We equip one blueberry grower's farm with crop monitoring, and today the fruit is counted and graded by hand. We need a four-wheel field rover that drives along the rows carrying our cameras and laser scanner; it does no picking or soil work.

1. Three rovers a year, built by a small sheet-metal, welding and machine shop. No moulds, dies or casting patterns; fitters use hand tools.
2. At most 1.1 m wide and 1.4 m long, and able to turn on the spot at the row's end.
3. At least 1 m/s, and 3 hours between charges. It must charge overnight from the farm's 51.2 V, 10 A lithium chargers.
4. At most 220 kg empty, plus 20 kg of further instruments spread over its top.
5. It must straddle a ridge 140 mm high and 400 mm wide. A wheel must ride over a 50 mm clod, and body height at each wheel must adjust by 100 mm to keep the sensors level.
6. It carries our scanner (85 mm diameter, 90 mm high, 104 mm square foot, four M4 holes on an 84 mm square) with a free view all round. Two stereo cameras (175 x 33 x 30 mm, two M3 threads 36 mm apart underneath) look out to the sides from at least 650 mm above ground.
7. People will grab the sensor support: 200 N fore and aft.
8. Rain, dust, air up to 40 °C, and sharp prunings that must not stop it with a puncture.
9. An emergency stop that works even if one contact fails. Without power it must hold on a 15° slope, and a dead rover must still be pushable.
10. One set of suspension and drive spares must serve all four wheels.
11. Parts and material under USD 30,000 each, without scanner, cameras and computer.

---

**What the field asks of a wheel**

1. **Loads.** At the limit the rover weighs 240 kg with instruments, so a wheel carries 240 x 9.81 / 4 = 589 N. I assume grip up to 1.0. A side force of 589 N at the ground, with the wheel load 92 mm outside the knuckles, pulls the lower wishbone with 1.73 kN, or 0.87 kN at each inner pivot. How fore-and-aft grip divides between the wishbones is uncertain, so I take 1.5 kN for any pivot.

2. **Turning: skid, not steer.** Steered wheels would need only about 0.15 x 589 x 0.18 = 16 N m to roll, but they add four steering drives and their pivots. Skidding costs torque instead. With 880 mm between axles and 829 mm track, the drive's share of the grip is 880 / √(880² + 829²) = 0.73, so a wheel needs 0.73 x 589 x 0.18 = 77 N m. I accept that and size the drives for it.

**Wheels that move without shafts**

3. **Drive in the hub.** Motors in the body would need half-shafts beside 190 mm wishbones that swing from 36° below level to 32° above, with joints working at those angles. I put a frameless motor (2.4 N m, 2200 rpm) and a 35:1 planetary reducer inside each wheel's spindle.
   - Torque: 2.4 x 35 x 0.94 = 79 N m rated; 4.6 x 35 x 0.94 = 151 N m peak.
   - Speed: 2200 / 35 x π x 0.36 = 71 m/min, or 1.18 m/s.
   - Bearings: two 100 x 125 x 13 bearings, 47 mm apart, with the tyre's middle between them. The outer one sees 589 x 180 / 47 + 589 x 37.5 / 47 = 2.7 kN against a rating of 18.3 kN.

4. **Foam-filled tyre on a split rim.** Foam answers the prunings, but such a tyre cannot be levered over a flange. The hub shell therefore forms the inner rim and the hub cover the outer flange. The tyre is 3 mm tight on a knurled seat; I estimate that it holds 200 N m wet, still to be tested.

5. **Height adjustment across the spine.** A rigid chassis would tilt 3.5° over a 50 mm clod (50 in 829) and could not change height. An actuator in line with the strut does not fit: it is 220 mm between pins when closed, and the strut has only 277 mm in all. So the actuator lies across the spine and pushes a rocker from which the strut hangs. Its 50 mm stroke gives 110 mm at the wheel.
   - The spring gives 23.6 N/mm (6 mm wire, 38 mm mean diameter, 10 coils). Fitted 25 mm short it pushes 590 N.
   - When the bump stop touches, it pushes 590 + 36 x 23.6 = 1.44 kN. At the highest setting, where its lever is shortest, the actuator then sees 1.44 x 122 / 93 = 1.89 kN, and can push 3 kN.
   - The spring wire works near 800 MPa there, so the spring must be shot-peened.

**A spine that carries the wheels, panels that unscrew**

6. **Spine and body.** A stressed sheet body would lose stiffness at every fan hole and hatch. A welded spine of 38 mm wide tubes runs through the body and carries all four corners. Bending hardly loads it: 1177 N x 440 mm over a 194 mm depth, shared by two rails, gives about 5 MPa. Its depth comes from wishbones 140 mm apart and the decks above them. The panels unscrew.
   - The lid alone would sag about 3 mm under 20 kg of instruments, and has nothing to hold them on slopes. So two 25 x 12 mm aluminium rails with M6 threads cross it, screwed through it into the frame.
   - Over clods I take three times the weight: 3 x 20 x 9.81 / 2 x 0.712 / 8 = 26.2 N m in each rail, or 57 MPa beside a thread. At rest the rails sag about 2 mm.

7. **Alike corners.** Left and right are turned half round, not mirrored. One jig, one set of programs and one set of spares serve every corner, which is the main saving at 12 corners a year. Only the tyre's tread has a direction.

8. **No castings.** The price aim and 12 uprights a year would not pay for a pattern, so uprights are milled from 24 mm 6061 plate. Most hub parts are turned 6061, brackets are laser-cut and bent S235, and wishbones are bent S355 tube. Vent covers are printed in ASA. Eyes are reamed after welding, and one eye of each pair is 4 mm shorter to take up what welding draws.

**Energy, heat and stopping**

9. **Batteries.** Two 25.6 V, 50 Ah packs in series give 2.56 kWh. They stand 174 mm above the ground on both sides of the spine. The charging socket is fused ahead of the isolator, so the rover charges switched off in about 50 / 10 = 5 h. Five hours at 10 A can blow a 10 A fuse or overheat a 10 A socket, so the fuse is 15 A (10 / 0.75 = 13.3 A), the socket is rated at 20 A, and their leads are 2.5 mm².

10. **Stop and hold.** A stop button on each side works both channels of a safety relay, which cuts the drives' torque and the brake supply. On a single contact, one weld would keep the brakes open on a slope. So their supply runs through two in series: the relay's third contact, then one of the two that serve the drives. Each 2 N m spring brake gives 2 x 35 = 70 N m at its wheel; a 15° slope asks 2354 x sin 15° x 0.18 / 4 = 27 N m. Two poles of the charging socket take 24 V from outside to release the brakes.

11. **Cooling.** Two fans draw air through filtered inlets in the end walls. At half their free flow, an assumed 300 W warms the air by about 7 K.

**Sensors above, cables that move**

12. **Mast.** A 31.75 x 2 mm tube carries the scanner above everything, with a camera on a lower shelf at each side. A 200 N pull at 770 mm gives 200 x 169 / 1309 = 26 MPa where the tube leaves its foot. At the clocking hole, three times the plain stress stays below 100 MPa. The lid is notched round the foot and comes off without the mast, once the instrument rails are off and the sensor cables behind it are unplugged or pulled aside.

13. **Wheel cables.** Each 9 mm motor cable arches 250 mm from its gland to a clip in the spine. I estimate its ends to be 214 mm apart at full droop, which leaves 36 mm of slack. It must be a flexing grade.

**Making**

- Weld spine, frame and wishbones, ream the wishbones' eyes, tap the frame through its panels, then powder-coat.
- Turn hub parts at both ends; anodise shells, covers and spindles.
- Laser-cut panels, lid, floor and foam.
- Saw, drill and tap the instrument rails from flat bar.
- Buy tyres, motors, reducers, brakes, bearings, dampers, actuators, batteries and electronics.

**Assembly and service**

1. Fit the mast's foot and post, then the connectors in the spine's bulkheads.
2. Build each hub drive on the bench, and pin it into its lower wishbone.
3. Bolt on lower wishbones, struts, rockers and actuators. Set the cable loops, then fit the upper wishbones.
4. Strap in the batteries, slide in the wired electronics tray, and fit floor and walls.
5. Fit gasket, sensor head, lid and instrument rails; test the stop circuit with each button.
6. Fit tyres and hub covers. A tyre comes off after eight rim screws and four wheel bolts.

**Check against the brief**

1. Three a year, no moulds, dies or patterns: met. Fitting the tight tyres with hand tools: to be tested.
2. Size: met. 1240 mm long, and 988 mm wide with the wishbones level. Turning: met for short turns, within the peak of 151 N m. With 16 N m of rolling drag the 77 needed become 93, above the rated 79 N m even before uneven wheel loads, so the drives' settings must limit long turns; these and heating of the sealed hubs are to be tested.
3. Speed: met, 1.18 m/s. Running time: about 2560 / 640 = 4 h at an assumed 640 W, to be tested. Overnight charging: met, 50 / 10 = 5 h, at half the socket's rating and two thirds of the fuse's.
4. Mass: estimated at 181 kg, to be weighed; it could come out nearer 200 kg. Instruments: met when spread along the two rails, with about 2 mm of sag, and 57 MPa over clods; three times that at a thread's edge, 171 MPa, stays below the 240 MPa at which 6061-T6 yields.
5. Ridge: met at mid height and above, with about 155 mm under the loaded body at the estimated mass (no more than about 140 mm at the full 240 kg, which misses unless the body is raised) and 525 mm between the motor covers, which narrows to about 490 mm at the highest setting; missed at the lowest setting, with about 100 mm under the body. To clear the ridge there, the knuckle pins must sit 60 mm higher in the uprights: 140 - 100 = 40 mm, and 20 mm more for the springs' further sag at the full 240 kg; wishbone loads and cable loops must then be worked out again. Close to the tyres the uprights clear only 108 mm. Clod: met, about 62 mm with payload, and just under 50 mm at the full 240 kg, where the rubber bump stop gives the rest. Height: met, 110 mm.
6. Scanner view: met; its window starts at 806 mm, and everything beside it ends lower. Cameras: met, at 755 mm, and about 690 mm at the lowest setting with payload.
7. Hand load: met, with less than 100 MPa at the mast's clocking hole against a yield of 240 MPa.
8. Punctures: met. Rain, dust and heat: to be tested.
9. Stop: met, from either side. Torque and brake supply are each cut by two contacts, so one that welds keeps neither on. Slope: met. Pushing against the reducers: to be tested; rolling alone asks 0.15 x 2354 = 353 N, a push for two people. There is no tow eye; if the reducers add too much, the nose plates need one.
10. Common spares: met.
11. Price: not costed; parts and material must be priced against the USD 30,000 before release. Alike corners and the lack of special tooling serve it.

Two more points stay open: the short reducer is a build-in unit whose size a supplier must confirm, and the height drives' electronics suit strokes of seconds, not continuous pushing, so their heating while levelling along a row must be worked out.

**Open points**

The model that follows still lacks this, and it holds up the release:

- Ridge: higher knuckle pins.

design.py (build123d, millimetres) builds the pieces and their assembly, and ends with product, the parts list, where each made piece names the folder of its shop programs. Its other words: bodies: what moves as one, the first standing still; joins: how the copies of a body hold; joints: a tree, each at 0 in the pose drawn; stops: copies that meet at the end of a range; loops: pins that close a linkage; couples: gears, screws, belts and cables; rolls: how it runs on the floor; springs: their two ends; cables: drawn only; order: each copy with the way it comes from, and how far; show: about six seconds of the product at work; along: threaded on before the wire is fixed; carries: the load of its use; yearly: how many are made in a year; spec: the ratings, loads, sizes and flows of such a product; drives: what moves each axis; tools: tool points with their payload; unit: two parts of one bought reducer or screw; tolerances: datums, sizes and fits that matter, by piece. Part 1 of 5:

FILE: design.py
"""Four-wheel crop-monitoring rover: hub motors, double wishbones with active ride height, sensor mast."""

import math

from build123d import *


# ---- Stock
SKIN_T, LID_T, SHEET_T, PAN_T, PLATE_T, BEARER_T, DECK_T = 1.21, 1.9, 1.9, 3.04, 4.76, 6.35, 9.53
TUBE, TOP_RAIL_H, TUBE_WALL, TUBE_CORNER = 38.1, 50.8, 2, 3
ANGLE, ANGLE_T = 25.4, 4
LOOP_D, LOOP_WALL = 25.4, 2
VENT_HOLE = 3.2  # lets the air out of a tube that is welded shut
CLEAR = {3: 3.4, 4: 4.5, 5: 5.5, 6: 6.6, 8: 9}  # clearance holes
SINK = {3: 6.72, 4: 8.96, 6: 13.44}  # heads of ISO 10642
PITCH = {3: 0.5, 4: 0.7, 5: 0.8, 6: 1, 8: 1.25, 10: 1.5}

# ---- Main sizes
WHEELBASE = 880
TYRE_D, TYRE_W, LUGS, LUG_H = 360, 115, 12, 7  # tyre 4.00-6
BEAD_GRIP, BEAD_LEAD = 3, 2
AXLE_Z = TYRE_D / 2
BODY_L, BODY_W, BODY_H, BODY_Z = 500, 740, 400, 165
LID_Z = BODY_Z + BODY_H
SPINE_W, DECK_Z = 210, 440

# ---- Body frame and panels
GASKET_T, GASKET_GAP, LIMITER_D = 3, 2, 15  # foam, squeezed down to the washers that the screws clamp
FRAME_L, FRAME_W = BODY_L - 2 * SKIN_T, BODY_W - 2 * SKIN_T
FRAME_Z0, FRAME_Z1 = BODY_Z + SHEET_T, LID_Z - LID_T - GASKET_GAP
GAUGE = ANGLE / 2  # heel of an angle to its row of screws
CORNER_L = FRAME_Z1 - FRAME_Z0 - 2 * ANGLE
SIDE_SCREWS = [(k - 2.5) * 92 for k in range(6)]
END_SCREWS = [-250, -180, 180, 250]  # where a straight driver passes rockers and wheel drives
CORNER_SCREWS = [(k - 1.5) * 70 for k in range(4)]
BORDER = 5  # of the frame, left bare beside and below each wall
LID_SCREWS_X, LID_SCREWS_Y = [-200, 0, 200], [-120, 120]
LID_LIP, LID_PLAY = 12, 1.5
LOAD_RAIL_W, LOAD_RAIL_T, LOAD_RAIL_END, LOAD_RAIL_THREAD, LOAD_RAIL_HOLES = 25, 12, 10, 6, [(k - 6.5) * 50 for k in range(14)]  # for the instruments on the lid
FAN, FAN_T, FAN_PITCH, FAN_BORE = 120, 25, 105, 114
VENT, VENT_H, VENT_WALL, VENT_BOSS, VENT_SLOT, VENT_SLOTS, VENT_SLOT_PITCH = 125, 14, 2.4, 9, 2.6, 13, 7
VENT_PITCH, CLINCH_D, CLINCH_L = (112, 82), 4.2, 8  # a cover comes off from outside, from four clinched standoffs
PAD_T, PAD_CORNER, PILOT, PILOT_DEPTH = 12, 30, 3, 12.4
SIDE_VENT, LEFT_VENT = (57, 451), (-50, 453)  # places on a panel: to the right as seen from outside, and height
END_VENTS = [(-262, 262), (262, 262)]
STOP_AT, LEFT_STOP_AT, STOP_HOLE = (-98, 478), (166, 480), 22.3
ISOLATOR_AT, ISOLATOR_PITCH, ISOLATOR_HOLE = (166, 396), 48, 12
SWITCH_AT, SWITCH_CUT = (-160, 500), (22, 28.5)
BUTTONS_AT, BUTTON_HOLE = [(x, z) for x in (-182, -139) for z in (448, 412)], 22.2
METERS_AT, METER_CUT = [(62, 494), (62, 450)], (45.5, 26.5)
CHARGE_AT, CHARGE_HOLE = (0, 490), 20.2
ENTRY_AT, ENTRY_HOLE = (-25, 485), 20
HOOD_W, HOOD_H, HOOD_D, HOOD_WALL, HOOD_RISE, HOOD_PITCH, HOOD_SLOT, HOOD_HOLE, HOOD_DRAIN, HOOD_CABLE_Z = 46, 62, 32, 2.4, 6, 36, 7, 15, 6, 21
HOOD_CABLES = {"scanner": (-3.5, 0, 6), "right camera": (3, -2.5, 4), "left camera": (3, 2.5, 4), "radio": (-1.5, -5.5, 3), "network": (-1.5, 5.5, 3)}  # place in the bundle, and diameter

# ---- Spine
PIVOT_X = 105  # wishbone pivots, each side of the axle
RAIL_L = WHEELBASE + 2 * PIVOT_X + TUBE
RAIL_Y = (SPINE_W - TUBE) / 2
SPINE_Z0, SPINE_Z1 = FRAME_Z0 + ANGLE, DECK_Z - DECK_T
POST_L = SPINE_Z1 - SPINE_Z0 - TUBE - TOP_RAIL_H
CROSS_L = SPINE_W - 2 * TUBE
DECK_L = (RAIL_L - FRAME_L) / 2
BULKHEAD_T, COLLAR_T, SOCKET_NUT_T, MATE_L = 3.04, 3, 3, 8.5
BULKHEAD_LAP, RAIL_PLAY = 15, 0.5  # a bulkhead reaches so far past spine and deck, behind the end wall; the welds close the rails' play in it
M23, M12 = (23, 25, 32, 22, 12, 28, 70), (12, 16, 20, 10, 13, 20, 55)  # IEC 61076-2 connectors: plug's thread, wall's thread, collar, socket before and behind its seat, plug's diameter and length
CONNECTORS = {"Motor": (42, 295, M23), "Sensor": (16, 255, M12), "Actuator": (28, 355, M12)}  # in a bulkhead, each side of the middle
BEARER_X, BEARER_L, BEARER_W, BUFFER_Y, BUFFER_H = 130, 390, 25, 178, 20

# ---- Wishbones; a corner's own X runs along the rover and its Y outward
ARM_L, ARM_GAP, DROOP, PIVOT_Y = 190, 140, 9, 135
KNUCKLE_Y = PIVOT_Y + ARM_L * math.cos(math.radians(DROOP))
PIVOT_Z = AXLE_Z + ARM_L * math.sin(math.radians(DROOP))
PIN_D, BUSH_D, BUSH_L, BUSH_FLANGE, BUSH_T, BUSH_GRIP, PIN_PLAY = 12, 14, 9, 20, 1, 0.05, 0.03  # at the knuckles
PIVOT_BOLT, PIVOT_D, PIVOT_BUSH_D, PIVOT_BUSH_L, PIVOT_FLANGE, PIVOT_PLAY = 10, 16, 18, 12, 24, 0.05  # a bolt clamps a sleeve between a clevis's cheeks, and the bushes turn on the sleeve
EYE_FLOAT = 4  # one eye of each pair locates the wishbone; the other is so much shorter, and takes up what welding draws
CUT_PLAY = 0.3  # of a bolt in a laser-cut hole
EYE_D, TIP_EYE_D, EYE_L, EYE_FLAT, EYE_FLAT_W = 34.925, 38.1, 47.5, 12, 28
CLEVIS_W, CLEVIS_H, CLEVIS_REACH = 60, 32, PIVOT_Y - SPINE_W / 2
CLEVIS_GAP = CLEVIS_W - 2 * PLATE_T
CLEVIS_FOOT, CLEVIS_KNEE, CLEVIS_PITCH = 56, 12, (30, 38)  # the rocker's clevis
UPPER_TIP, UPPER_BEND = ARM_L - (TIP_EYE_D + LOOP_D) / 2, 80
LOWER_TIP, LOWER_BEND = 92, 55
WING_EYE_D, WING_NECK, WING_LAND, WING_ARC = 31.75, 10, 5, (15, 75)  # the wing follows the lower loop's bend between these angles
FORK_W, ROCKER_W = 30, 40  # over the cheeks that hold the strut's lower eye, and over those of rocker and tower
FORK_GAP, ROCKER_GAP = FORK_W - 2 * PLATE_T, ROCKER_W - 2 * PLATE_T
TAB_H, TAB_R, TAB_FOOT = 32, 13, 4

# ---- Upright
UPRIGHT_T, UPRIGHT_W, UPRIGHT_BELOW, UPRIGHT_SIDE, UPRIGHT_NECK, UPRIGHT_ABOVE = 24, 194, 72, 16, 108, 14
UPRIGHT_FOOT, EAR_W, FORK_DEPTH, UPRIGHT_CORNER = 70, 22, 22, 8
FORK_TOP, WING_PIN, END_PLAY = 78, 24, 0.8
PIN_SEAT = 16  # a lower pin's shoulder is let so far into the upright, and its thread, set at 8 N m, takes no bending
TIP_EYE_L, WING_EYE_L = (room - 2 * BUSH_T - END_PLAY for room in (FORK_TOP, WING_PIN))
WING_EYE_X = (UPRIGHT_W + WING_PIN) / 2
PIN_THREAD, PIN_TAP_DEPTH = 10, 19

# ---- Hub drive
PILOT_D, PILOT_L, PILOT_PLAY, PILOT_LEAD = 106, 8, 0.15, 1
FLANGE_D, FLANGE_T, FLANGE_PCD, FLANGE_SINK = 138, 14, 124, 6.5
COVER_ANGLES = (60, 120, 240, 300)
SEAL_D, SEAL_OD, SEAL_W, SEAL_Z = 110, 130, 12, 20
TRACK_T, TRACK_W, TRACK_Z, TRACK_GRIP = 0.28, 13, 19, 0.05  # the hard steel sleeve that the seal runs on
SKIRT_Z, SKIRT_GAP = 3, 1  # the hub's skirt reaches over the spindle's flange, as a labyrinth before the seal
BEARING_D, BEARING_OD, BEARING_W, BEARING_Z = 100, 125, 13, (36, 83)  # 6820
CIRCLIP_D, CIRCLIP_T, CIRCLIP_SLOT = 96.5, 3, 3.15  # DIN 471, 100
SPINDLE_END, SHELL_END, SPINDLE_BORE, WINDING_BORE = 107, 104, 80.5, 82.5
WEB_Z0, WEB_Z1, GUIDE_D, GUIDE_CONE = 37, 48.5, 10.6, 20  # the spindle's web holds the front bearing; its hole guides the shaft before the magnets reach the stator
STATOR_D, STATOR_BORE, STATOR_L, STATOR_Z, WINDING_H, ROTOR_BORE, ROTOR_L = 85, 63, 23, 30, 5.5, 51, 27
SLOTS, POLES, AIR_GAP, COIL_BORE, COIL_D, PHASE_L, PHASE_ANGLES, MOTOR_CLOCK = 18, 20, 0.6, 65.6, 80.6, 15, (170, 190, 210), 180
COIL_R = (COIL_BORE + COIL_D) / 4
REDUCER_D, REDUCER_Z0, REDUCER_Z1, REDUCER_PILOT, REDUCER_PCD, RATIO = 80, 49, 104, 50, 70, 35
MOUNT_D, MOUNT_END, MOUNT_PCD, MOUNT_TAP, DOWEL_D, DOWEL_L, DOWEL_FIT = 104, 112, 89, 13, 5, 12, 0.02  # the reducer comes out on its plate, toward the outside
DOWEL_PLAY, DOWEL_POSITION, REGISTER_POSITION = 0.03, 0.02, 0.025  # a dowel's play in the plate; the zones that its holes and the register lie in, in plate and spindle
OUTPUT_D, OUTPUT_SHOULDER, OUTPUT_END, OUTPUT_KEY, OUTPUT_KEY_Z = 25, 113, 147, (8, 7, 32, 4, 3.3), 130  # DIN 6885: width, height, length, depth in shaft and hub
SMALL_D, SMALL_OD, SMALL_W = 12, 28, 8  # 6001
SHAFT_D, SHAFT_Z0, SHAFT_Z1, SHAFT_SHOULDER, SHAFT_KEY, SHAFT_KEY_Z = 10, -48, 74, 16, (3, 3, 12, 1.8, 1.4), (-22, 64)
SHAFT_FLOAT = 0.3  # keeps the two bearings from being squeezed
MAGNET_D, MAGNET_H, MAGNET_SINK = 6, 3, 2  # magnetised across its diameter
SHIELD_D, SHIELD_T, SHIELD_PCD, SHIELD_SPIGOT, SHIELD_BOSS, SHIELD_SEAT_Z = 104, 7, 95.5, 3, 36, -11
LEAD_HOLE, LEAD_SLOT, LEAD_PCD, LEAD_ANGLES = 10, (33, 8), 71, [-a - MOTOR_CLOCK for a in (*PHASE_ANGLES, 0)]  # the plugs of the Hall sensors and of the phases pass these
BRAKE_D, BRAKE_L, BRAKE_PCD, BRAKE_ANGLES = 76, 32, 66, (30, 150, 270)
DISC_T, ARMATURE_T, BRAKE_LEAD_Z = 5.5, 4, 16.4
BRAKE_Z = -PILOT_L - SHIELD_T
SPACER_H, BOARD_T = 5, 1.6
ENCODER_D, ENCODER_CUT = 76, 24  # a round board, cut straight under the gland
ENCODER_PLUGS = {"phases": (12, 4), "motor": (12, -1), "cable": (-6, 14), "brake": (-18, 10), "Hall": (-22, -8)}  # on its back, toward the cover
PHASE_PITCH, PHASE_PLUG = 3.5, 22
ENCODER_Z = BRAKE_Z - BRAKE_L - SPACER_H - BOARD_T
COVER_D, COVER_BORE, COVER_END, COVER_FLOOR, COVER_FLANGE, COVER_FLANGE_T, COVER_SPIGOT = 112, 96, -72, 3, 136, 4, 6.5
RING_GROOVE, RING_SLOT, RING_CORD = 102.8, 2.65, 2
COVER_GLAND_Z, COVER_FLAT, COVER_FLAT_W, GLAND_H = -55, 54, 26, 25
RIM_SEAT, RIM_LIP, RIM_LIP_T, RIM_Z0, RIM_Z1, SHELL_SKIRT, SHELL_WAIST = 152, 180, 5, 42, 118, 146, 120  # 6 inch rim
RING_PCD, RING_SCREWS, WHEEL_PCD = 138.5, 8, 100
DRIVE_D, DRIVE_Z0, DRIVE_Z1, DRIVE_BOSS = 116, OUTPUT_SHOULDER + 0.5, 122, 50
CROWN_FOOT, CROWN_D, CROWN_Z, NOSE_FOOT, NOSE_D, NOSE_END = 128, 120, 130, 82, 62, 153
CAP_D, CAP_T, CAP_SPIGOT, CAP_DISH, CAP_GRIP = 58, 4, 4.5, 24, 0.09

# ---- Strut, rocker, actuator and travel sensor
STRUT_X, SENSOR_X = -34, 38
ROCKER_Y, ROCKER_Z = 65, DECK_Z + CLEVIS_REACH
ROCKER_STRUT, ROCKER_RAM, ROCKER_TIE = (120, 30), (70, 107), (80, 72)  # from the pivot, outward and up
ROCKER_R, ROCKER_STRUT_R, ROCKER_RAM_R, ROCKER_HUB_D, ROCKER_SEAT = 19, 13, 13, 28, 25
STRUT_PIN, RAM_PIN, SENSOR_PIN, SPACER_D = 10, 10, 5, 12
EYE_RING_D, STRUT_RING, RAM_RING = 18, 5, 2.5  # rings that centre the eyes in the rocker
STRUT_LOW = (PIVOT_Y + LOWER_TIP * math.cos(math.radians(DROOP)) + TAB_H * math.sin(math.radians(DROOP)), PIVOT_Z - LOWER_TIP * math.sin(math.radians(DROOP)) + TAB_H * math.cos(math.radians(DROOP)))
STRUT_HIGH = (ROCKER_Y + ROCKER_STRUT[0], ROCKER_Z + ROCKER_STRUT[1])
STRUT_L = math.dist(STRUT_LOW, STRUT_HIGH)
STRUT_LEAN = math.degrees(math.atan2(STRUT_LOW[0] - STRUT_HIGH[0], STRUT_HIGH[1] - STRUT_LOW[1]))
STRUT_BUMP, STRUT_DROOP = 36, 14
SPRING_OD, SPRING_WIRE, SPRING_COILS, SPRING_L, SPRING_FREE = 44, 6, 10, 136, 161
TOP_L, TOP_SEAT, TOP_SEAT_T, TOP_SPIGOT, TOP_SPIGOT_L, TOP_FOOT, TOP_D, TOP_OVER, TOP_BUSH, TOP_BUSH_L = 76, 44, 5, 31, 4, 26, 20, 13, 12, 15
SPRING_Z = STRUT_L - TOP_L - SPRING_L
DAMPER_D, DAMPER_ROD, DAMPER_THREAD, BUMPER_H = 28, 10, 14, 12
DAMPER_TOP = STRUT_L - TOP_L - TOP_SPIGOT_L - BUMPER_H - STRUT_BUMP
DAMPER_END = STRUT_L - TOP_L - TOP_SPIGOT_L + DAMPER_THREAD
SENSOR_D, SENSOR_ROD, SENSOR_BODY, SENSOR_EYE = 15, 5, 225, 10
STANDOFF_L = SENSOR_X - SENSOR_EYE / 2 - STRUT_X - ROCKER_W / 2
STANDOFF_D, STANDOFF_TIP = 15, 10
RAM_Y, RAM_Z, RAM_IN, RAM_TRAVEL = ROCKER_Y + ROCKER_RAM[0], ROCKER_Z + ROCKER_RAM[1], 220, 25
RAM_D, RAM_TUBE, RAM_NECK, RAM_LUG, RAM_EYE, RAM_OFFSET, RAM_GLAND, CAN_D, CAN_L = 25, 38, 26, 28, 10.2, 46, (19, 0, 10), 42, 92
GEARBOX_W, GEARBOX_Z0, GEARBOX_SEAM, GEARBOX_Z1, GEARBOX_SCREWS = 52, 18, 45, 63, (44, 38)
TOWER_Y = RAM_IN + RAM_TRAVEL - RAM_Y
TOWER_HEEL, TOWER_FOOT_H, TOWER_BACK, TOWER_KNEE, TOWER_R, TOWER_LEAN, TOWER_SLOT, TOWER_BOLTS = 18, 16, 68, 60, 13, 8, 24, (30, 52)

# ---- Service loops of a corner's motor and sensor cable, and their clips in the spine's window
MOTOR_CABLE, SENSOR_CABLE, SENSOR_OUTLET = 9, 4, 60
BRACKET_L, BRACKET_W, BRACKET_REACH, BRACKET_CORNER, BRACKET_THREAD = 32, 18, 24, 3, 5
CLIP_W, CLIP_T, CLIP_LEGS, CLIP_BEND, CLIP_HOLE, CLIP_LINER, CLIP_RIM, CLIP_LIP = 12, 0.8, 1.8, 1.5, 5.3, 1.5, 1.2, 2  # DIN 3016, rubber-lined
CLIPS = {MOTOR_CABLE: (13, 5.03, 283), SENSOR_CABLE: (11, 3.21, 268)}  # from the cable to the screw; the rubber's straight, and its angle round the cable
CLIP_WASHER_D, CLIP_WASHER_T = 10, 1  # ISO 7089
CLIP_TILT, CLIP_SKEW, SENSOR_CLIP_Z = 30, 7, 305  # the motor cable's clip points up into the arch, and toward the gland
ARCH_Z, ARCH_R = 357, (95, 125)  # the motor cable arches over to its clip, 250 long from the gland
BIGHT_LEAD, BIGHT_AT, BIGHT_Z, BIGHT_R = 25, (50, 130, 226), 272, (75, 45)  # the sensor cable hangs in a bight, 175 long to its clip

# ---- Batteries and electronics
BATTERY_L, BATTERY_W, BATTERY_H, BATTERY_Y, TERMINAL_X, TERMINAL_Y, TERMINAL_H = 260, 168, 211, 215, 100, 55, 14
PAN_L, PAN_W, PAN_LIP, PAN_Z = 480, 186, 20, FRAME_Z0 + ANGLE_T
STRAP_W, STRAP_FOOT, STRAP_BOLT, BATTERY_PLAY = 40, 30, 156, 6
CUSHION_T, CUSHION_GAP, LINER_W, LINER_T, LINER_CORNER = 12, 8, 8, 12, 2  # foam over the battery and round its foot takes up the case's 2 mm either way
BATTERY_Z = PAN_Z + PAN_T
TRAY_L, TRAY_W, TRAY_Z = 430, 560, SPINE_Z1 + BEARER_T + BUFFER_H
TRAY_TOP = TRAY_Z + PLATE_T
RISER_X, RISER_L, RISER_W = 195, 110, 22  # slots by which the corners' cables come up
UNIT_EAR, UNIT_FOOT, PLUG_H, PLUG_PITCH = 6, 2.5, 8, 14
UNITS = {  # length, width, height, plugs, and places on the tray
    "Servo drive": (100, 70, 28, 5, [(x, y) for x in (140, -140) for y in (225, -225)]),
    "Converter 24 V": (100, 80, 39, 3, [(0, 225)]),
    "Converter 12 V": (74, 74, 32, 3, [(0, -225)]),
    "Converter 5 V": (64, 40, 22, 3, [(162, 145)]),
    "Main fuse": (70, 30, 28, 3, [(-160, 150)]),
    "Contactor": (70, 46, 36, 5, [(-60, 150)]),
    "Distribution block": (100, 30, 24, 7, [(52, 158)]),
    "Fuse block": (90, 36, 26, 6, [(45, 105)]),
    "Brake chopper": (160, 56, 36, 1, [(-115, 95)]),
    "Safety relay": (100, 114, 23, 5, [(116, -8)]),
    "Ethernet switch": (80, 60, 24, 3, [(145, -130)]),
    "Scanner interface": (76, 60, 26, 3, [(-145, -130)]),
    "Inertial unit": (40, 36, 14, 1, [(150, 85)]),
    "Radio receiver": (40, 26, 14, 2, [(-130, -80)]),
}
COMPUTER, COMPUTER_H, COMPUTER_AT, PORT_Y, PORT_Z = 110, 72, (0, -125), (-35, -15, 10, 35), 50
CONTROL_L, CONTROL_W, CONTROL_INSET, CONTROL_AT, CONTROL_H = 190, 120, 5, (-50, 0), 10
CONTROL_POSTS = [(-26, 31), (22, 55), (-4, -43)]  # by the fuses and plugs, where a finger pushes
CONTROL_PLUGS = {  # places of the controller board's plugs
    "front right actuator": (87, 32), "front left sensor": (87, 9), "front right sensor": (87, -9), "front left actuator": (87, -32),
    "rear right actuator": (-87, 32), "rear left sensor": (-87, 9), "rear right sensor": (-87, -9), "rear left actuator": (-87, -32),
    "panel": (-56, 52), "scanner": (-40, 31), "safety": (-11, 31), "supply": (0, 48), "left fan": (62, 52),
    "right fan": (-58, -52), "coil": (-45, -52), "radio": (-26, -52), "computer": (-10, -52), "bus": (6, -52), "brakes": (38, -52), "release": (59, -52),
}
BRAKE_PINS = [(2 * k - 3.5) * 2.5 for k in range(4)]  # each brake's plus, along the eight pins of their plug

# ---- Mast
MAST_X, MAST_D, MAST_WALL, HEAD_Z = 195, 31.75, 2, 770
SOCKET_D, SOCKET_H, SOCKET_FLANGE, SOCKET_T, SOCKET_PCD, SOCKET_SCREW_Z, SOCKET_DRAIN = 44, 40, 70, 6, 56, 24, 24
SET_SCREW_L, CLOCK_HOLE = 6, 6.1  # in each socket one screw's tip clocks the post, and a set screw clamps it
NOTCH_W = SOCKET_FLANGE + 2 * LID_PLAY  # the lid is notched round the mast's foot, and comes off without it
MAST_L = HEAD_Z - PLATE_T - FRAME_Z1 - 2 * SOCKET_T
MAST_BEARER = 74
HEAD_L, HEAD_STEP, HEAD_DROP, SHELF = 110, 60, 30, 42
AERIAL_X, AERIAL_D, AERIAL_L, AERIAL_STUD, AERIAL_LEAD_Z = 44, 10, 50, 4, 20
SCANNER_D, SCANNER_BASE, SCANNER_BASE_T, SCANNER_PITCH, SCANNER_LEVELS, SCANNER_PLUG_Z = 85, 104, 9, 84, (36, 64, 90), 22
SCANNER_SOCKET, SCANNER_PLUG = 48, 36
CAMERA_L, CAMERA_D, CAMERA_H, CAMERA_Y, CAMERA_PITCH, CAMERA_BASELINE, CAMERA_PORT = 175, 33, 30, 86, 36, 120, 70

UP = (Align.CENTER, Align.CENTER, Align.MIN)
DOWN = (Align.CENTER, Align.CENTER, Align.MAX)


# ---------------------------------------------------------------- Sketch helpers
def ring_of(pcd, angles):
    """Places on a bolt circle."""
    return [(pcd / 2 * math.cos(math.radians(a)), pcd / 2 * math.sin(math.radians(a))) for a in angles]


def grid_of(dx, dy, centre=(0, 0)):
    """The four corners of a rectangle."""
    return [(centre[0] + sx * dx / 2, centre[1] + sy * dy / 2) for sx in (-1, 1) for sy in (-1, 1)]


def broken(outline):
    """(diameter, z) corners as (radius, z) points; a third number is that corner's chamfer."""
    corners, points = [Vector(c[0] / 2, c[1]) for c in outline], []
    for k, (row, here) in enumerate(zip(outline, corners)):
        sides = [here + (corners[(k + way) % len(corners)] - here).normalized() * row[2] for way in (-1, 1)] if len(row) > 2 else [here]
        points += [(p.X, p.Y) for p in sides]
    return points


def outline_of(points, plane=Plane.XY, radius=0):
    """A closed sketch through the points, with its corners rounded."""
    with BuildSketch(plane, mode=Mode.PRIVATE) as sketch:
        with BuildLine():
            Polyline(*points, close=True)
        make_face()
        if radius:
            fillet(sketch.vertices(), radius)
    return sketch.sketch


def half_section(outline):
    """The sketch that a turned piece is revolved from."""
    return outline_of(broken(outline), Plane.XZ)


def belt_round(circles):
    """The outline of a belt laid anticlockwise round circles (x, y, radius)."""
    runs = []
    for (x0, y0, r0), (x1, y1, r1) in zip(circles, circles[1:] + circles[:1]):
        out = math.atan2(y1 - y0, x1 - x0) - math.acos((r0 - r1) / math.hypot(x1 - x0, y1 - y0))
        runs.append([(x + r * math.cos(out), y + r * math.sin(out)) for x, y, r in ((x0, y0, r0), (x1, y1, r1))])
    with BuildSketch(mode=Mode.PRIVATE) as sketch:
        with BuildLine():
            for run, onward in zip(runs, runs[1:] + runs[:1]):
                TangentArc(run[1], onward[0], tangent=Line(*run) % 1)
        make_face()
    return sketch.sketch


def bent_section(points, t, plane):
    """The section of a sheet of thickness t whose middle runs through the points, bent to an inside radius of t."""
    corners = [Vector(p) for p in points]
    lefts = [(b - a).normalized().rotate(Axis.Z, 90) for a, b in zip(corners, corners[1:])]
    shifts = [lefts[0], *(a + b for a, b in zip(lefts, lefts[1:])), lefts[-1]]
    with BuildSketch(plane, mode=Mode.PRIVATE) as sketch:
        with BuildLine():
            Polyline(*[p + s * t / 2 for p, s in zip(corners, shifts)], *[p - s * t / 2 for p, s in zip(corners, shifts)][::-1], close=True)
        make_face()
        for p, s, a, b in zip(corners[1:], shifts[1:], lefts, lefts[1:]):
            inward = s * math.copysign(t / 2, a.cross(b).Z)
            fillet(sketch.vertices().sort_by_distance(p - inward)[0], 2 * t)
            fillet(sketch.vertices().sort_by_distance(p + inward)[0], t)
    return sketch.sketch


def rounds(places, d, plane=Plane.XY):
    """A sketch of circles, for holes and bosses."""
    with BuildSketch(plane, mode=Mode.PRIVATE) as sketch:
        with Locations(*places):
            Circle(d / 2)
    return sketch.sketch


def tapped(at, along, d, depth):
    """A blind hole: its thread to that depth, then three pitches of core hole and the drill's point."""
    core, end = d - PITCH[d], depth + 3 * PITCH[d]
    with BuildPart(mode=Mode.PRIVATE) as hole:
        revolve(half_section([(0, 0), (d, 0), (d, depth), (core, depth), (core, end), (0, end + 0.3 * core)]), Axis.Z)
    return Plane(at, z_dir=along).location * hole.part


DIAGONALS = (45, 135, 225, 315)
FLANGE_BOLTS = ring_of(FLANGE_PCD, range(30, 360, 60))
COVER_BOLTS = ring_of(FLANGE_PCD, COVER_ANGLES)
SHIELD_BOLTS = ring_of(SHIELD_PCD, DIAGONALS)
REDUCER_BOLTS = ring_of(REDUCER_PCD, DIAGONALS)
BRAKE_BOLTS = ring_of(BRAKE_PCD, BRAKE_ANGLES)
HALL_HOLE = ring_of(LEAD_PCD, LEAD_ANGLES[3:])
MOUNT_BOLTS, DOWELS = ring_of(MOUNT_PCD, range(0, 360, 60)), ring_of(MOUNT_PCD, (90, 270))
WHEEL_BOLTS = ring_of(WHEEL_PCD, DIAGONALS)
RING_BOLTS = ring_of(RING_PCD, [(k + 0.5) * 360 / RING_SCREWS for k in range(RING_SCREWS)])
SOCKET_BOLTS = ring_of(SOCKET_PCD, DIAGONALS)
MAST_BOLTS = [(MAST_X + x, y) for x, y in SOCKET_BOLTS]
SCANNER_BOLTS = grid_of(SCANNER_PITCH, SCANNER_PITCH)
CAMERA_BOLTS = grid_of(CAMERA_PITCH, 2 * CAMERA_Y)
AERIAL_HOLES = [(-AERIAL_X, 0), (AERIAL_X, 0)]
VENT_BOLTS, FAN_BOLTS = grid_of(*VENT_PITCH), grid_of(FAN_PITCH, FAN_PITCH)
CLEVIS_BOLTS = [at for s in (1, -1) for at in grid_of(*CLEVIS_PITCH, (s * STRUT_X, s * ROCKER_Y))]
DECK_BOLTS = [(-s * STRUT_X, s * y) for s in (1, -1) for y in TOWER_BOLTS]
LID_BOLTS = [(x, s * (FRAME_W / 2 - GAUGE)) for x in LID_SCREWS_X for s in (-1, 1)] + [(s * (FRAME_L / 2 - GAUGE), y) for y in LID_SCREWS_Y for s in (-1, 1)]
BUFFERS = grid_of(2 * BEARER_X, 2 * BUFFER_Y)
CONTROL_HOLES = [*grid_of(CONTROL_L - 2 * CONTROL_INSET, CONTROL_W - 2 * CONTROL_INSET), *CONTROL_POSTS]
CONTROL_BOLTS = [(CONTROL_AT[0] + x, CONTROL_AT[1] + y) for x, y in CONTROL_HOLES]
HOOD_BOLTS = [(ENTRY_AT[0] + s * HOOD_PITCH / 2, ENTRY_AT[1] + HOOD_RISE + s * (HOOD_H / 2 - 5)) for s in (-1, 1)]


def unit_bolts(length, centre=(0, 0)):
    return [(centre[0] + s * (length / 2 + UNIT_EAR), centre[1]) for s in (-1, 1)]


UNIT_BOLTS = [p for length, *_, places in UNITS.values() for at in places for p in unit_bolts(length, at)] + unit_bolts(COMPUTER, COMPUTER_AT)


def wall_bolts(along, width):
    """A wall's screws: a row in the top and in the bottom angle, and one in each corner angle."""
    return [(x, z) for x in along for z in (FRAME_Z0 + GAUGE, FRAME_Z1 - GAUGE)] + [(s * (width / 2 - GAUGE), (FRAME_Z0 + FRAME_Z1) / 2 + z) for s in (-1, 1) for z in CORNER_SCREWS]


SIDE_BOLTS, END_BOLTS = wall_bolts(SIDE_SCREWS, FRAME_L), wall_bolts(END_SCREWS, FRAME_W)


# ---------------------------------------------------------------- Spine
def box_tube(length, height):
    """Tube along X, with its vent in the wall at -Y."""
    with BuildPart() as tube:
        with BuildSketch(Plane.YZ):
            RectangleRounded(TUBE, height, TUBE_CORNER)
            RectangleRounded(TUBE - 2 * TUBE_WALL, height - 2 * TUBE_WALL, TUBE_CORNER - TUBE_WALL, mode=Mode.SUBTRACT)
        extrude(amount=length / 2, both=True)
        extrude(rounds([(0, 0)], VENT_HOLE, Plane.XZ), TUBE, mode=Mode.SUBTRACT)
    return tube.part


def make_top_rail():
    return box_tube(RAIL_L, TOP_RAIL_H)


def make_bottom_rail():
    return box_tube(RAIL_L, TUBE)


def make_post():
    return box_tube(POST_L, TUBE)


def make_cross_tube():
    return box_tube(CROSS_L, TUBE)


def make_deck():
    """Reaches from the body's wall to the spine's nose; its origin is over the axle."""
    with BuildPart() as deck:
        with BuildSketch():
            with Locations(((RAIL_L - DECK_L - WHEELBASE) / 2, 0)):
                RectangleRounded(DECK_L, SPINE_W, 3)
        extrude(amount=DECK_T)
        extrude(rounds(CLEVIS_BOLTS, 6), DECK_T, mode=Mode.SUBTRACT)
        extrude(rounds(DECK_BOLTS, 8), DECK_T, mode=Mode.SUBTRACT)
    return deck.part


def make_nose_plate():
    with BuildPart() as plate:
        with BuildSketch():
            RectangleRounded(SPINE_W, SPINE_Z1 - SPINE_Z0, TUBE_CORNER)
        extrude(amount=SHEET_T)
    return plate.part


def make_bulkhead():  # shuts the spine and the end wall's notch, and keeps the deck's rain out of the body; welded from inside
    standing, opening = (Align.CENTER, Align.MIN), TUBE + 2 * RAIL_PLAY
    with BuildPart() as plate:
        with BuildSketch() as flat:
            with Locations((0, SPINE_Z0)):
                Rectangle(SPINE_W + 2 * BULKHEAD_LAP, DECK_Z + BULKHEAD_LAP - SPINE_Z0, align=standing)
            fillet(flat.vertices().group_by(Axis.Y)[-1], TUBE_CORNER)
            with Locations((-RAIL_Y, 0), (RAIL_Y, 0)):
                with Locations((0, SPINE_Z0)):  # notches that drop over the bottom rails
                    RectangleRounded(opening, 2 * TUBE, TUBE_CORNER, mode=Mode.SUBTRACT)
                with Locations((0, SPINE_Z1 - TOP_RAIL_H)):  # windows that the top rails slide through
                    RectangleRounded(opening, TOP_RAIL_H + RAIL_PLAY, TUBE_CORNER, align=standing, mode=Mode.SUBTRACT)
            for y, z, (_, d, *_) in CONNECTORS.values():
                with Locations((-y, z), (y, z)):
                    Circle((d + CUT_PLAY) / 2, mode=Mode.SUBTRACT)
        extrude(amount=BULKHEAD_T)
    return plate.part


def make_tray_bearer():
    with BuildPart() as bar:
        with BuildSketch():
            RectangleRounded(BEARER_W, BEARER_L, 3)
        extrude(amount=BEARER_T)
        extrude(rounds([(0, -BUFFER_Y), (0, BUFFER_Y)], 6), BEARER_T, mode=Mode.SUBTRACT)
    return bar.part


def make_clip_bracket():  # welded by its end to a post; a cable's clip lies on Z = 0
    with BuildPart() as bracket:
        with BuildSketch() as flat:
            with Locations((BRACKET_L / 2 - BRACKET_REACH, 0)):
                Rectangle(BRACKET_L, BRACKET_W)
            fillet(flat.vertices().group_by(Axis.X)[-1], BRACKET_CORNER)
        extrude(amount=-PLATE_T)
        extrude(rounds([(0, 0)], BRACKET_THREAD), -PLATE_T, mode=Mode.SUBTRACT)
    return bracket.part


def cheek(foot):
    """A clevis's side, standing on Y = 0."""
    with BuildSketch(mode=Mode.PRIVATE) as side:
        Polygon((-foot / 2, 0), (foot / 2, 0), (foot / 2, CLEVIS_KNEE), (CLEVIS_H / 2, CLEVIS_REACH), (-CLEVIS_H / 2, CLEVIS_REACH), (-foot / 2, CLEVIS_KNEE), align=None)
        with Locations((0, CLEVIS_REACH)):
            Circle(CLEVIS_H / 2)
            Circle((PIVOT_BOLT + CUT_PLAY) / 2, mode=Mode.SUBTRACT)
    return side.sketch


def clevis(foot, bolts):
    """A U with its back on Z = 0 and its pin along X."""
    side, top = (CLEVIS_W - PLATE_T) / 2, CLEVIS_REACH + CLEVIS_H / 2
    with BuildPart() as fork:
        extrude(bent_section([(-side, top), (-side, PLATE_T / 2), (side, PLATE_T / 2), (side, top)], PLATE_T, Plane.XZ), foot / 2, both=True)
        extrude(Plane.YZ * cheek(foot), CLEVIS_W, both=True, mode=Mode.INTERSECT)
        if bolts:
            extrude(rounds(bolts, CLEAR[6]), PLATE_T, mode=Mode.SUBTRACT)
    return fork.part


def make_arm_clevis():  # a corner's four are welded on in one jig
    return clevis(CLEVIS_H, [])


def make_rocker_clevis():
    return clevis(CLEVIS_FOOT, grid_of(*CLEVIS_PITCH))


# ---------------------------------------------------------------- Body frame
def angle_bar(length, mitred, flat_holes, upright_holes):
    """Angle along X, its heel on the axis and its legs along Y and Z, tapped M4 through the panels after welding; mitres are welded from inside, and dressed flush outside."""
    with BuildPart() as bar:
        extrude(outline_of([(0, 0), (ANGLE, 0), (ANGLE, ANGLE_T), (ANGLE_T, ANGLE_T), (ANGLE_T, ANGLE), (0, ANGLE)], Plane.YZ), length / 2, both=True)
        if mitred:
            extrude(outline_of([(-length / 2, 0), (length / 2, 0), (length / 2 - ANGLE, ANGLE), (ANGLE - length / 2, ANGLE)]), ANGLE, mode=Mode.INTERSECT)
        extrude(rounds([(x, GAUGE) for x in flat_holes], 4), ANGLE_T, mode=Mode.SUBTRACT)
        extrude(rounds([(x, GAUGE) for x in upright_holes], 4, Plane.XZ), -ANGLE_T, mode=Mode.SUBTRACT)
    return bar.part


def make_long_angle():
    return angle_bar(FRAME_L, True, LID_SCREWS_X, SIDE_SCREWS)


def make_wide_angle():
    return angle_bar(FRAME_W, True, LID_SCREWS_Y, END_SCREWS)


def make_corner_angle():
    return angle_bar(CORNER_L, False, CORNER_SCREWS, CORNER_SCREWS)


def make_mast_bearer():
    with BuildPart() as plate:
        with Locations(((FRAME_L - MAST_BEARER) / 2 - ANGLE, 0, 0)):
            Box(MAST_BEARER, FRAME_W - 2 * ANGLE, BEARER_T, align=UP)
        extrude(rounds(MAST_BOLTS, 4), BEARER_T, mode=Mode.SUBTRACT)
    return plate.part


def make_battery_pan():
    side = (PAN_W - PAN_T) / 2
    with BuildPart() as pan:
        extrude(bent_section([(-side, PAN_LIP), (-side, PAN_T / 2), (side, PAN_T / 2), (side, PAN_LIP)], PAN_T, Plane.YZ), PAN_L / 2, both=True)
    return pan.part


def make_battery_stop():
    """Stands at a battery's end, and takes the strap's screw."""
    with BuildPart() as stop:
        with BuildSketch():
            RectangleRounded(2 * (STRAP_BOLT - BATTERY_L / 2 - BATTERY_PLAY), STRAP_W, 3)
        extrude(amount=DECK_T)
        extrude(rounds([(0, 0)], 6), DECK_T, mode=Mode.SUBTRACT)
    return stop.part


STRAP_SIDE, STRAP_H = BATTERY_L / 2 + BATTERY_PLAY, BATTERY_H + CUSHION_GAP - DECK_T  # inside
STRAP_LINE = [(-STRAP_SIDE - STRAP_FOOT - SHEET_T, SHEET_T / 2), (-STRAP_SIDE - SHEET_T / 2, SHEET_T / 2), (-STRAP_SIDE - SHEET_T / 2, STRAP_H + SHEET_T / 2)]
STRAP_LINE += [(-x, z) for x, z in reversed(STRAP_LINE)]


def make_battery_strap():
    with BuildPart() as strap:
        extrude(bent_section(STRAP_LINE, SHEET_T, Plane.XZ), STRAP_W / 2, both=True)
        extrude(rounds([(-STRAP_BOLT, 0), (STRAP_BOLT, 0)], CLEAR[6]), SHEET_T, mode=Mode.SUBTRACT)
    return strap.part


def make_battery_cushion():
    with BuildPart() as cushion:
        with BuildSketch():
            RectangleRounded(BATTERY_L - 20, STRAP_W, 3)
        extrude(amount=CUSHION_T)
    return cushion.part


def make_battery_liner():
    """Self-adhesive; it sticks in the pan round the battery's foot, which squeezes it."""
    length, width = BATTERY_L + 2 * BATTERY_PLAY, PAN_W - 2 * PAN_T
    with BuildPart() as liner:
        with BuildSketch():
            RectangleRounded(length, width, LINER_W + LINER_CORNER)
            RectangleRounded(length - 2 * LINER_W, width - 2 * LINER_W, LINER_CORNER, mode=Mode.SUBTRACT)
        extrude(amount=LINER_T)
    return liner.part


def make_electronics_tray():
    with BuildPart() as tray:
        with BuildSketch():
            RectangleRounded(TRAY_L, TRAY_W, 10)
            with Locations((-RISER_X, 0), (RISER_X, 0)):
                SlotOverall(RISER_L, RISER_W, rotation=90, mode=Mode.SUBTRACT)
        extrude(amount=PLATE_T)
        for places, d in ((BUFFERS, CLEAR[6]), (UNIT_BOLTS, 4), (CONTROL_BOLTS, 3)):
            extrude(rounds(places, d), PLATE_T, mode=Mode.SUBTRACT)
    return tray.part


# ---------------------------------------------------------------- Panels; a wall's Y is the height above the ground
def wall(width, bolts, vents):
    with BuildSketch(mode=Mode.PRIVATE) as blank:
        with Locations((0, (FRAME_Z0 + BORDER + FRAME_Z1) / 2)):
            RectangleRounded(width - 2 * BORDER, FRAME_Z1 - FRAME_Z0 - BORDER, 1)
        with Locations(*bolts):
            Circle(CLEAR[4] / 2, mode=Mode.SUBTRACT)
        with Locations(*vents):
            Circle(FAN_BORE / 2, mode=Mode.SUBTRACT)
            with GridLocations(FAN_PITCH, FAN_PITCH, 2, 2):
                Circle(CLEAR[4] / 2, mode=Mode.SUBTRACT)
            with GridLocations(*VENT_PITCH, 2, 2):
                Circle(CLINCH_D / 2, mode=Mode.SUBTRACT)
    return blank.sketch


def make_right_panel():
    with BuildPart() as panel:
        extrude(wall(FRAME_L, SIDE_BOLTS, [SIDE_VENT]), SKIN_T)
        extrude(rounds([STOP_AT], STOP_HOLE), SKIN_T, mode=Mode.SUBTRACT)
    return panel.part


def make_left_panel():
    with BuildPart() as panel:
        extrude(wall(FRAME_L, SIDE_BOLTS, [LEFT_VENT]), SKIN_T)
        for places, d in ((BUTTONS_AT, BUTTON_HOLE), ([LEFT_STOP_AT], STOP_HOLE), ([ISOLATOR_AT], ISOLATOR_HOLE), (grid_of(ISOLATOR_PITCH, ISOLATOR_PITCH, ISOLATOR_AT), CLEAR[4])):
            extrude(rounds(places, d), SKIN_T, mode=Mode.SUBTRACT)
        with BuildSketch():
            with Locations(SWITCH_AT):
                Rectangle(*SWITCH_CUT)
            with Locations(*METERS_AT):
                Rectangle(*METER_CUT)
        extrude(amount=SKIN_T, mode=Mode.SUBTRACT)
    return panel.part


def end_wall(holes):
    """It is notched to drop over the spine."""
    with BuildPart() as panel:
        extrude(wall(FRAME_W, END_BOLTS, END_VENTS), SKIN_T)
        with BuildSketch():
            RectangleRounded(SPINE_W + 2, 2 * DECK_Z + 2, 1)
        extrude(amount=SKIN_T, mode=Mode.SUBTRACT)
        for places, d in holes:
            extrude(rounds(places, d), SKIN_T, mode=Mode.SUBTRACT)
    return panel.part


def make_front_wall():
    return end_wall([([CHARGE_AT], CHARGE_HOLE)])


def make_rear_wall():
    return end_wall([([ENTRY_AT], ENTRY_HOLE), (HOOD_BOLTS, CLEAR[4])])


def make_floor():
    with BuildPart() as floor:
        with BuildSketch():
            RectangleRounded(FRAME_L, FRAME_W, 2)
        extrude(amount=SHEET_T)
        extrude(rounds(LID_BOLTS, CLEAR[4]), SHEET_T, mode=Mode.SUBTRACT)
    return floor.part


LID_FLAT = (BODY_L + 2 * LID_PLAY - 2 * LID_T, BODY_W + 2 * LID_PLAY - 2 * LID_T)  # between the bends


def mast_notch(width):
    """From behind the mast's foot out to the front."""
    with BuildSketch(mode=Mode.PRIVATE) as notch:
        SlotCenterPoint((BODY_L / 2, 0), (MAST_X, 0), width)
    return notch.sketch


def make_lid():
    """Its top lies on Z = 0; four lips hang over the walls."""
    with BuildPart() as lid:
        for plane, span, length in ((Plane.XZ, *LID_FLAT), (Plane.YZ, *LID_FLAT[::-1])):
            side = span / 2 + 1.5 * LID_T
            extrude(bent_section([(-side, -LID_LIP), (-side, -LID_T / 2), (side, -LID_T / 2), (side, -LID_LIP)], LID_T, plane), length / 2 - LID_T, both=True)
        extrude(rounds(LID_BOLTS, CLEAR[4]), -LID_T, mode=Mode.SUBTRACT)
        extrude(mast_notch(NOTCH_W), LID_LIP, both=True, mode=Mode.SUBTRACT)
    return lid.part


def make_instrument_rail():
    """Lies across the lid, and takes the instruments' weight to the frame."""
    reach = FRAME_W / 2 - GAUGE
    with BuildPart() as rail:
        with BuildSketch():
            RectangleRounded(LOAD_RAIL_W, 2 * (reach + LOAD_RAIL_END), 3)
        extrude(amount=LOAD_RAIL_T)
        extrude(rounds([(0, -reach), (0, reach)], CLEAR[4]), LOAD_RAIL_T, mode=Mode.SUBTRACT)
        extrude(rounds([(0, y) for y in LOAD_RAIL_HOLES], LOAD_RAIL_THREAD), LOAD_RAIL_T, mode=Mode.SUBTRACT)
    return rail.part


def make_lid_gasket():
    with BuildPart() as gasket:
        with BuildSketch():
            RectangleRounded(FRAME_L, FRAME_W, 2)
            with Locations((-MAST_BEARER / 2, 0)):
                RectangleRounded(FRAME_L - 2 * ANGLE - MAST_BEARER, FRAME_W - 2 * ANGLE, 5, mode=Mode.SUBTRACT)
        extrude(amount=GASKET_T)
        extrude(rounds(LID_BOLTS, LIMITER_D - 0.5), GASKET_T, mode=Mode.SUBTRACT)  # these grip the washers
        extrude(mast_notch(NOTCH_W), GASKET_T, both=True, mode=Mode.SUBTRACT)
    return gasket.part


def make_vent_cover():
    """A slotted tray that holds a filter pad against the wall."""
    room = VENT - 2 * VENT_WALL
    with BuildPart() as cover:
        with BuildSketch():
            RectangleRounded(VENT, VENT, 5)
        extrude(amount=VENT_H)
        chamfer(cover.edges().group_by(Axis.Z)[-1], 1)
        with BuildSketch():
            RectangleRounded(room, room, 3)
        extrude(amount=VENT_H - VENT_WALL, mode=Mode.SUBTRACT)
        extrude(rounds(VENT_BOLTS, VENT_BOSS), VENT_H - VENT_WALL)
        extrude(rounds(VENT_BOLTS, CLINCH_D + 0.6), CLINCH_L - SKIN_T, mode=Mode.SUBTRACT)
        with Locations(*[(x, y, VENT_H) for x, y in VENT_BOLTS]):
            CounterSinkHole(CLEAR[3] / 2, SINK[3] / 2, VENT_H, 90)
        with BuildSketch(Plane.XY.offset(VENT_H)):
            with GridLocations(VENT_SLOT_PITCH * 7, VENT_SLOT_PITCH, 2, VENT_SLOTS):
                Rectangle(VENT_SLOT_PITCH * 6.5, VENT_SLOT)
        extrude(amount=-VENT_WALL, mode=Mode.SUBTRACT)
    return cover.part


def make_filter_pad():
    half = VENT / 2 - VENT_WALL - 0.5
    with BuildPart() as pad:
        with BuildSketch() as flat:
            Rectangle(2 * half, 2 * half)
            chamfer(flat.vertices(), PAD_CORNER)
        extrude(amount=PAD_T)
    return pad.part


def make_cable_hood():
    """Takes the mast's cables down the rear wall and in; its origin is the wall's hole."""
    bolts = [(x - ENTRY_AT[0], y - ENTRY_AT[1]) for x, y in HOOD_BOLTS]
    with BuildPart() as hood:
        with BuildSketch():
            with Locations((0, HOOD_RISE)):
                RectangleRounded(HOOD_W, HOOD_H, 5)
        extrude(amount=HOOD_D)
        chamfer(hood.edges().group_by(Axis.Z)[-1], 1)
        with BuildSketch():
            with Locations((0, HOOD_RISE)):
                RectangleRounded(HOOD_W - 2 * HOOD_WALL, HOOD_H - 2 * HOOD_WALL, 5 - HOOD_WALL)
        extrude(amount=HOOD_D - HOOD_WALL, mode=Mode.SUBTRACT)
        extrude(rounds(bolts, VENT_BOSS), HOOD_D - HOOD_WALL)
        extrude(rounds(bolts, PILOT), PILOT_DEPTH, mode=Mode.SUBTRACT)
        with BuildSketch(Plane.XZ):  # the cables are laid through the slot into the hole, and fill it
            Rectangle(HOOD_SLOT, 2 * HOOD_CABLE_Z)
            with Locations((0, HOOD_CABLE_Z)):
                Circle(HOOD_HOLE / 2)
        extrude(amount=-HOOD_H, mode=Mode.SUBTRACT)
        with BuildSketch(Plane.XZ):  # rain runs out below
            SlotOverall(2 * HOOD_DRAIN, HOOD_DRAIN, rotation=90)
        extrude(amount=HOOD_H, mode=Mode.SUBTRACT)
    return hood.part


# ---------------------------------------------------------------- Wishbones
def loop(tip, bend):
    """A U of tube in the XY plane; its legs stand on the flats of two eyes on the X axis."""
    with BuildPart() as tube:
        with BuildLine():
            FilletPolyline((-PIVOT_X, EYE_FLAT), (-PIVOT_X, tip), (PIVOT_X, tip), (PIVOT_X, EYE_FLAT), radius=bend)
        with BuildSketch(Plane((-PIVOT_X, EYE_FLAT, 0), z_dir=(0, 1, 0))):
            Circle(LOOP_D / 2)
            Circle(LOOP_D / 2 - LOOP_WALL, mode=Mode.SUBTRACT)
        sweep()
    return tube.part


def make_upper_loop():
    return loop(UPPER_TIP, UPPER_BEND)


def make_lower_loop():
    return loop(LOWER_TIP, LOWER_BEND)


def eye_section(length, d, bore=BUSH_D):
    return [(bore, -length / 2, 0.5), (d, -length / 2, 1), (d, length / 2, 1), (bore, length / 2, 0.5)]


ARM_EYE, FREE_ARM_EYE = (eye_section(length, EYE_D, PIVOT_BUSH_D) for length in (EYE_L, EYE_L - EYE_FLOAT))
WING_EYE, FREE_WING_EYE = (eye_section(length, WING_EYE_D) for length in (WING_EYE_L, WING_EYE_L - EYE_FLOAT))
TIP_EYE = eye_section(TIP_EYE_L, TIP_EYE_D)
PIVOT_SECTION = [(PIVOT_BOLT + 0.2, -CLEVIS_GAP / 2), (PIVOT_D - PIVOT_PLAY, -CLEVIS_GAP / 2, 0.3), (PIVOT_D - PIVOT_PLAY, CLEVIS_GAP / 2, 0.3), (PIVOT_BOLT + 0.2, CLEVIS_GAP / 2)]

def arm_eye(section):
    with BuildPart() as eye:
        revolve(half_section(section), Axis.Z)
        with Locations((0, EYE_FLAT, 0)):  # the loop's end stands here
            Box(EYE_D, EYE_D, EYE_FLAT_W, align=(Align.CENTER, Align.MIN, Align.CENTER), mode=Mode.SUBTRACT)
    return eye.part


def make_arm_eye():
    return arm_eye(ARM_EYE)


def make_free_arm_eye():
    return arm_eye(FREE_ARM_EYE)


def make_tip_eye():
    with BuildPart() as eye:
        revolve(half_section(TIP_EYE), Axis.Z)
    return eye.part


def make_wing_eye():
    with BuildPart() as eye:
        revolve(half_section(WING_EYE), Axis.Z)
    return eye.part


def make_free_wing_eye():
    with BuildPart() as eye:
        revolve(half_section(FREE_WING_EYE), Axis.Z)
    return eye.part


def make_pivot_sleeve():  # clamped with 16 kN by its bolt at 30 N m
    with BuildPart() as sleeve:
        revolve(half_section(PIVOT_SECTION), Axis.Z)
    return sleeve.part


def make_wing():
    """Reaches from the lower loop's bend, past the motor cover, to an eye beside the upright."""
    centre, r, end = Vector(PIVOT_X - LOWER_BEND, LOWER_TIP - LOWER_BEND), LOWER_BEND + LOOP_D / 2, ARM_L - WING_EYE_D / 2
    heel, middle, toe = (centre + Vector(r, 0).rotate(Axis.Z, a) for a in (WING_ARC[0], sum(WING_ARC) / 2, WING_ARC[1]))
    inner, outer = (WING_EYE_X + s * ((WING_EYE_L - EYE_FLOAT) / 2 - 1) for s in (-1, 1))
    with BuildPart() as wing:
        with BuildSketch():
            with BuildLine():
                ThreePointArc(heel, middle, toe)
                Polyline(toe, toe + Vector(0, WING_LAND), (inner, end - WING_NECK), (inner, end), (outer, end), (heel.X + WING_LAND, toe.Y), heel + Vector(WING_LAND, 0), heel)
            make_face()
        extrude(amount=DECK_T / 2, both=True)
    return wing.part


def tab(hole, t):
    """Saddles the lower loop, whose axis is Z."""
    with BuildPart() as plate:
        with BuildSketch():
            Polygon((-TAB_R - 2, TAB_FOOT), (TAB_R + 2, TAB_FOOT), (TAB_R, TAB_H), (-TAB_R, TAB_H), align=None)
            with Locations((0, TAB_H)):
                Circle(TAB_R)
                Circle(hole / 2, mode=Mode.SUBTRACT)
            Circle(LOOP_D / 2, mode=Mode.SUBTRACT)
        extrude(amount=t)
    return plate.part


def make_strut_tab():  # a pair is reamed in line after welding
    return tab(STRUT_PIN, PLATE_T)


def make_sensor_tab():
    return tab(4, DECK_T)


UPRIGHT_SIDE_LINE = [(UPRIGHT_FOOT / 2, -UPRIGHT_BELOW), (UPRIGHT_W / 2, -UPRIGHT_SIDE), (UPRIGHT_W / 2, UPRIGHT_SIDE), (FORK_TOP / 2 + EAR_W, UPRIGHT_NECK), (FORK_TOP / 2 + EAR_W, ARM_GAP + UPRIGHT_ABOVE), (FORK_TOP / 2, ARM_GAP + UPRIGHT_ABOVE), (FORK_TOP / 2, ARM_GAP - FORK_DEPTH)]
UPRIGHT_LINE = UPRIGHT_SIDE_LINE + [(-x, y) for x, y in reversed(UPRIGHT_SIDE_LINE)]


def make_upright():
    """The axle is Z, and the outer face lies on Z = 0."""
    middle = -UPRIGHT_T / 2
    with BuildPart() as upright:
        extrude(outline_of(UPRIGHT_LINE, radius=UPRIGHT_CORNER), -UPRIGHT_T)
        extrude(rounds([(0, 0)], PILOT_D), -UPRIGHT_T, mode=Mode.SUBTRACT)
        chamfer(upright.edges().filter_by(GeomType.CIRCLE).sort_by(SortBy.RADIUS)[-2:], PILOT_LEAD)
        extrude(rounds(FLANGE_BOLTS, CLEAR[6]), -UPRIGHT_T, mode=Mode.SUBTRACT)
        extrude(rounds(FLANGE_BOLTS, 11, Plane.XY.offset(-UPRIGHT_T)), FLANGE_SINK, mode=Mode.SUBTRACT)
        add([tapped((x, y, -UPRIGHT_T), (0, 0, 1), 4, 10) for x, y in COVER_BOLTS], mode=Mode.SUBTRACT)
        for s in (-1, 1):
            floor = s * (UPRIGHT_W / 2 - PIN_SEAT)
            extrude(rounds([(0, middle)], PIN_D, Plane.YZ.offset(floor)), s * PIN_SEAT, mode=Mode.SUBTRACT)
            add(tapped((floor, 0, middle), (-s, 0, 0), PIN_THREAD, PIN_TAP_DEPTH), mode=Mode.SUBTRACT)
        extrude(rounds([(ARM_GAP, middle)], PIN_D, Plane.YZ), UPRIGHT_W, mode=Mode.SUBTRACT)
        extrude(rounds([(ARM_GAP, middle)], PIN_THREAD, Plane.YZ), -UPRIGHT_W, mode=Mode.SUBTRACT)
    return upright.part


# ---------------------------------------------------------------- Hub drive
SLIP = 0.04  # off a spigot that is pushed home by hand
CIRCLIP_Z = BEARING_Z[1] + BEARING_W
BEARING_SEAT = BEARING_D - SLIP  # the inner rings stand still, and slide on; the spindle grows as the motor warms
SMALL_STEP, WEB_SEAT = SMALL_OD - 5, WEB_Z0 + SMALL_W
GUIDE_Z = WEB_SEAT + (SMALL_STEP - GUIDE_D) / 2 * math.tan(math.radians(GUIDE_CONE))
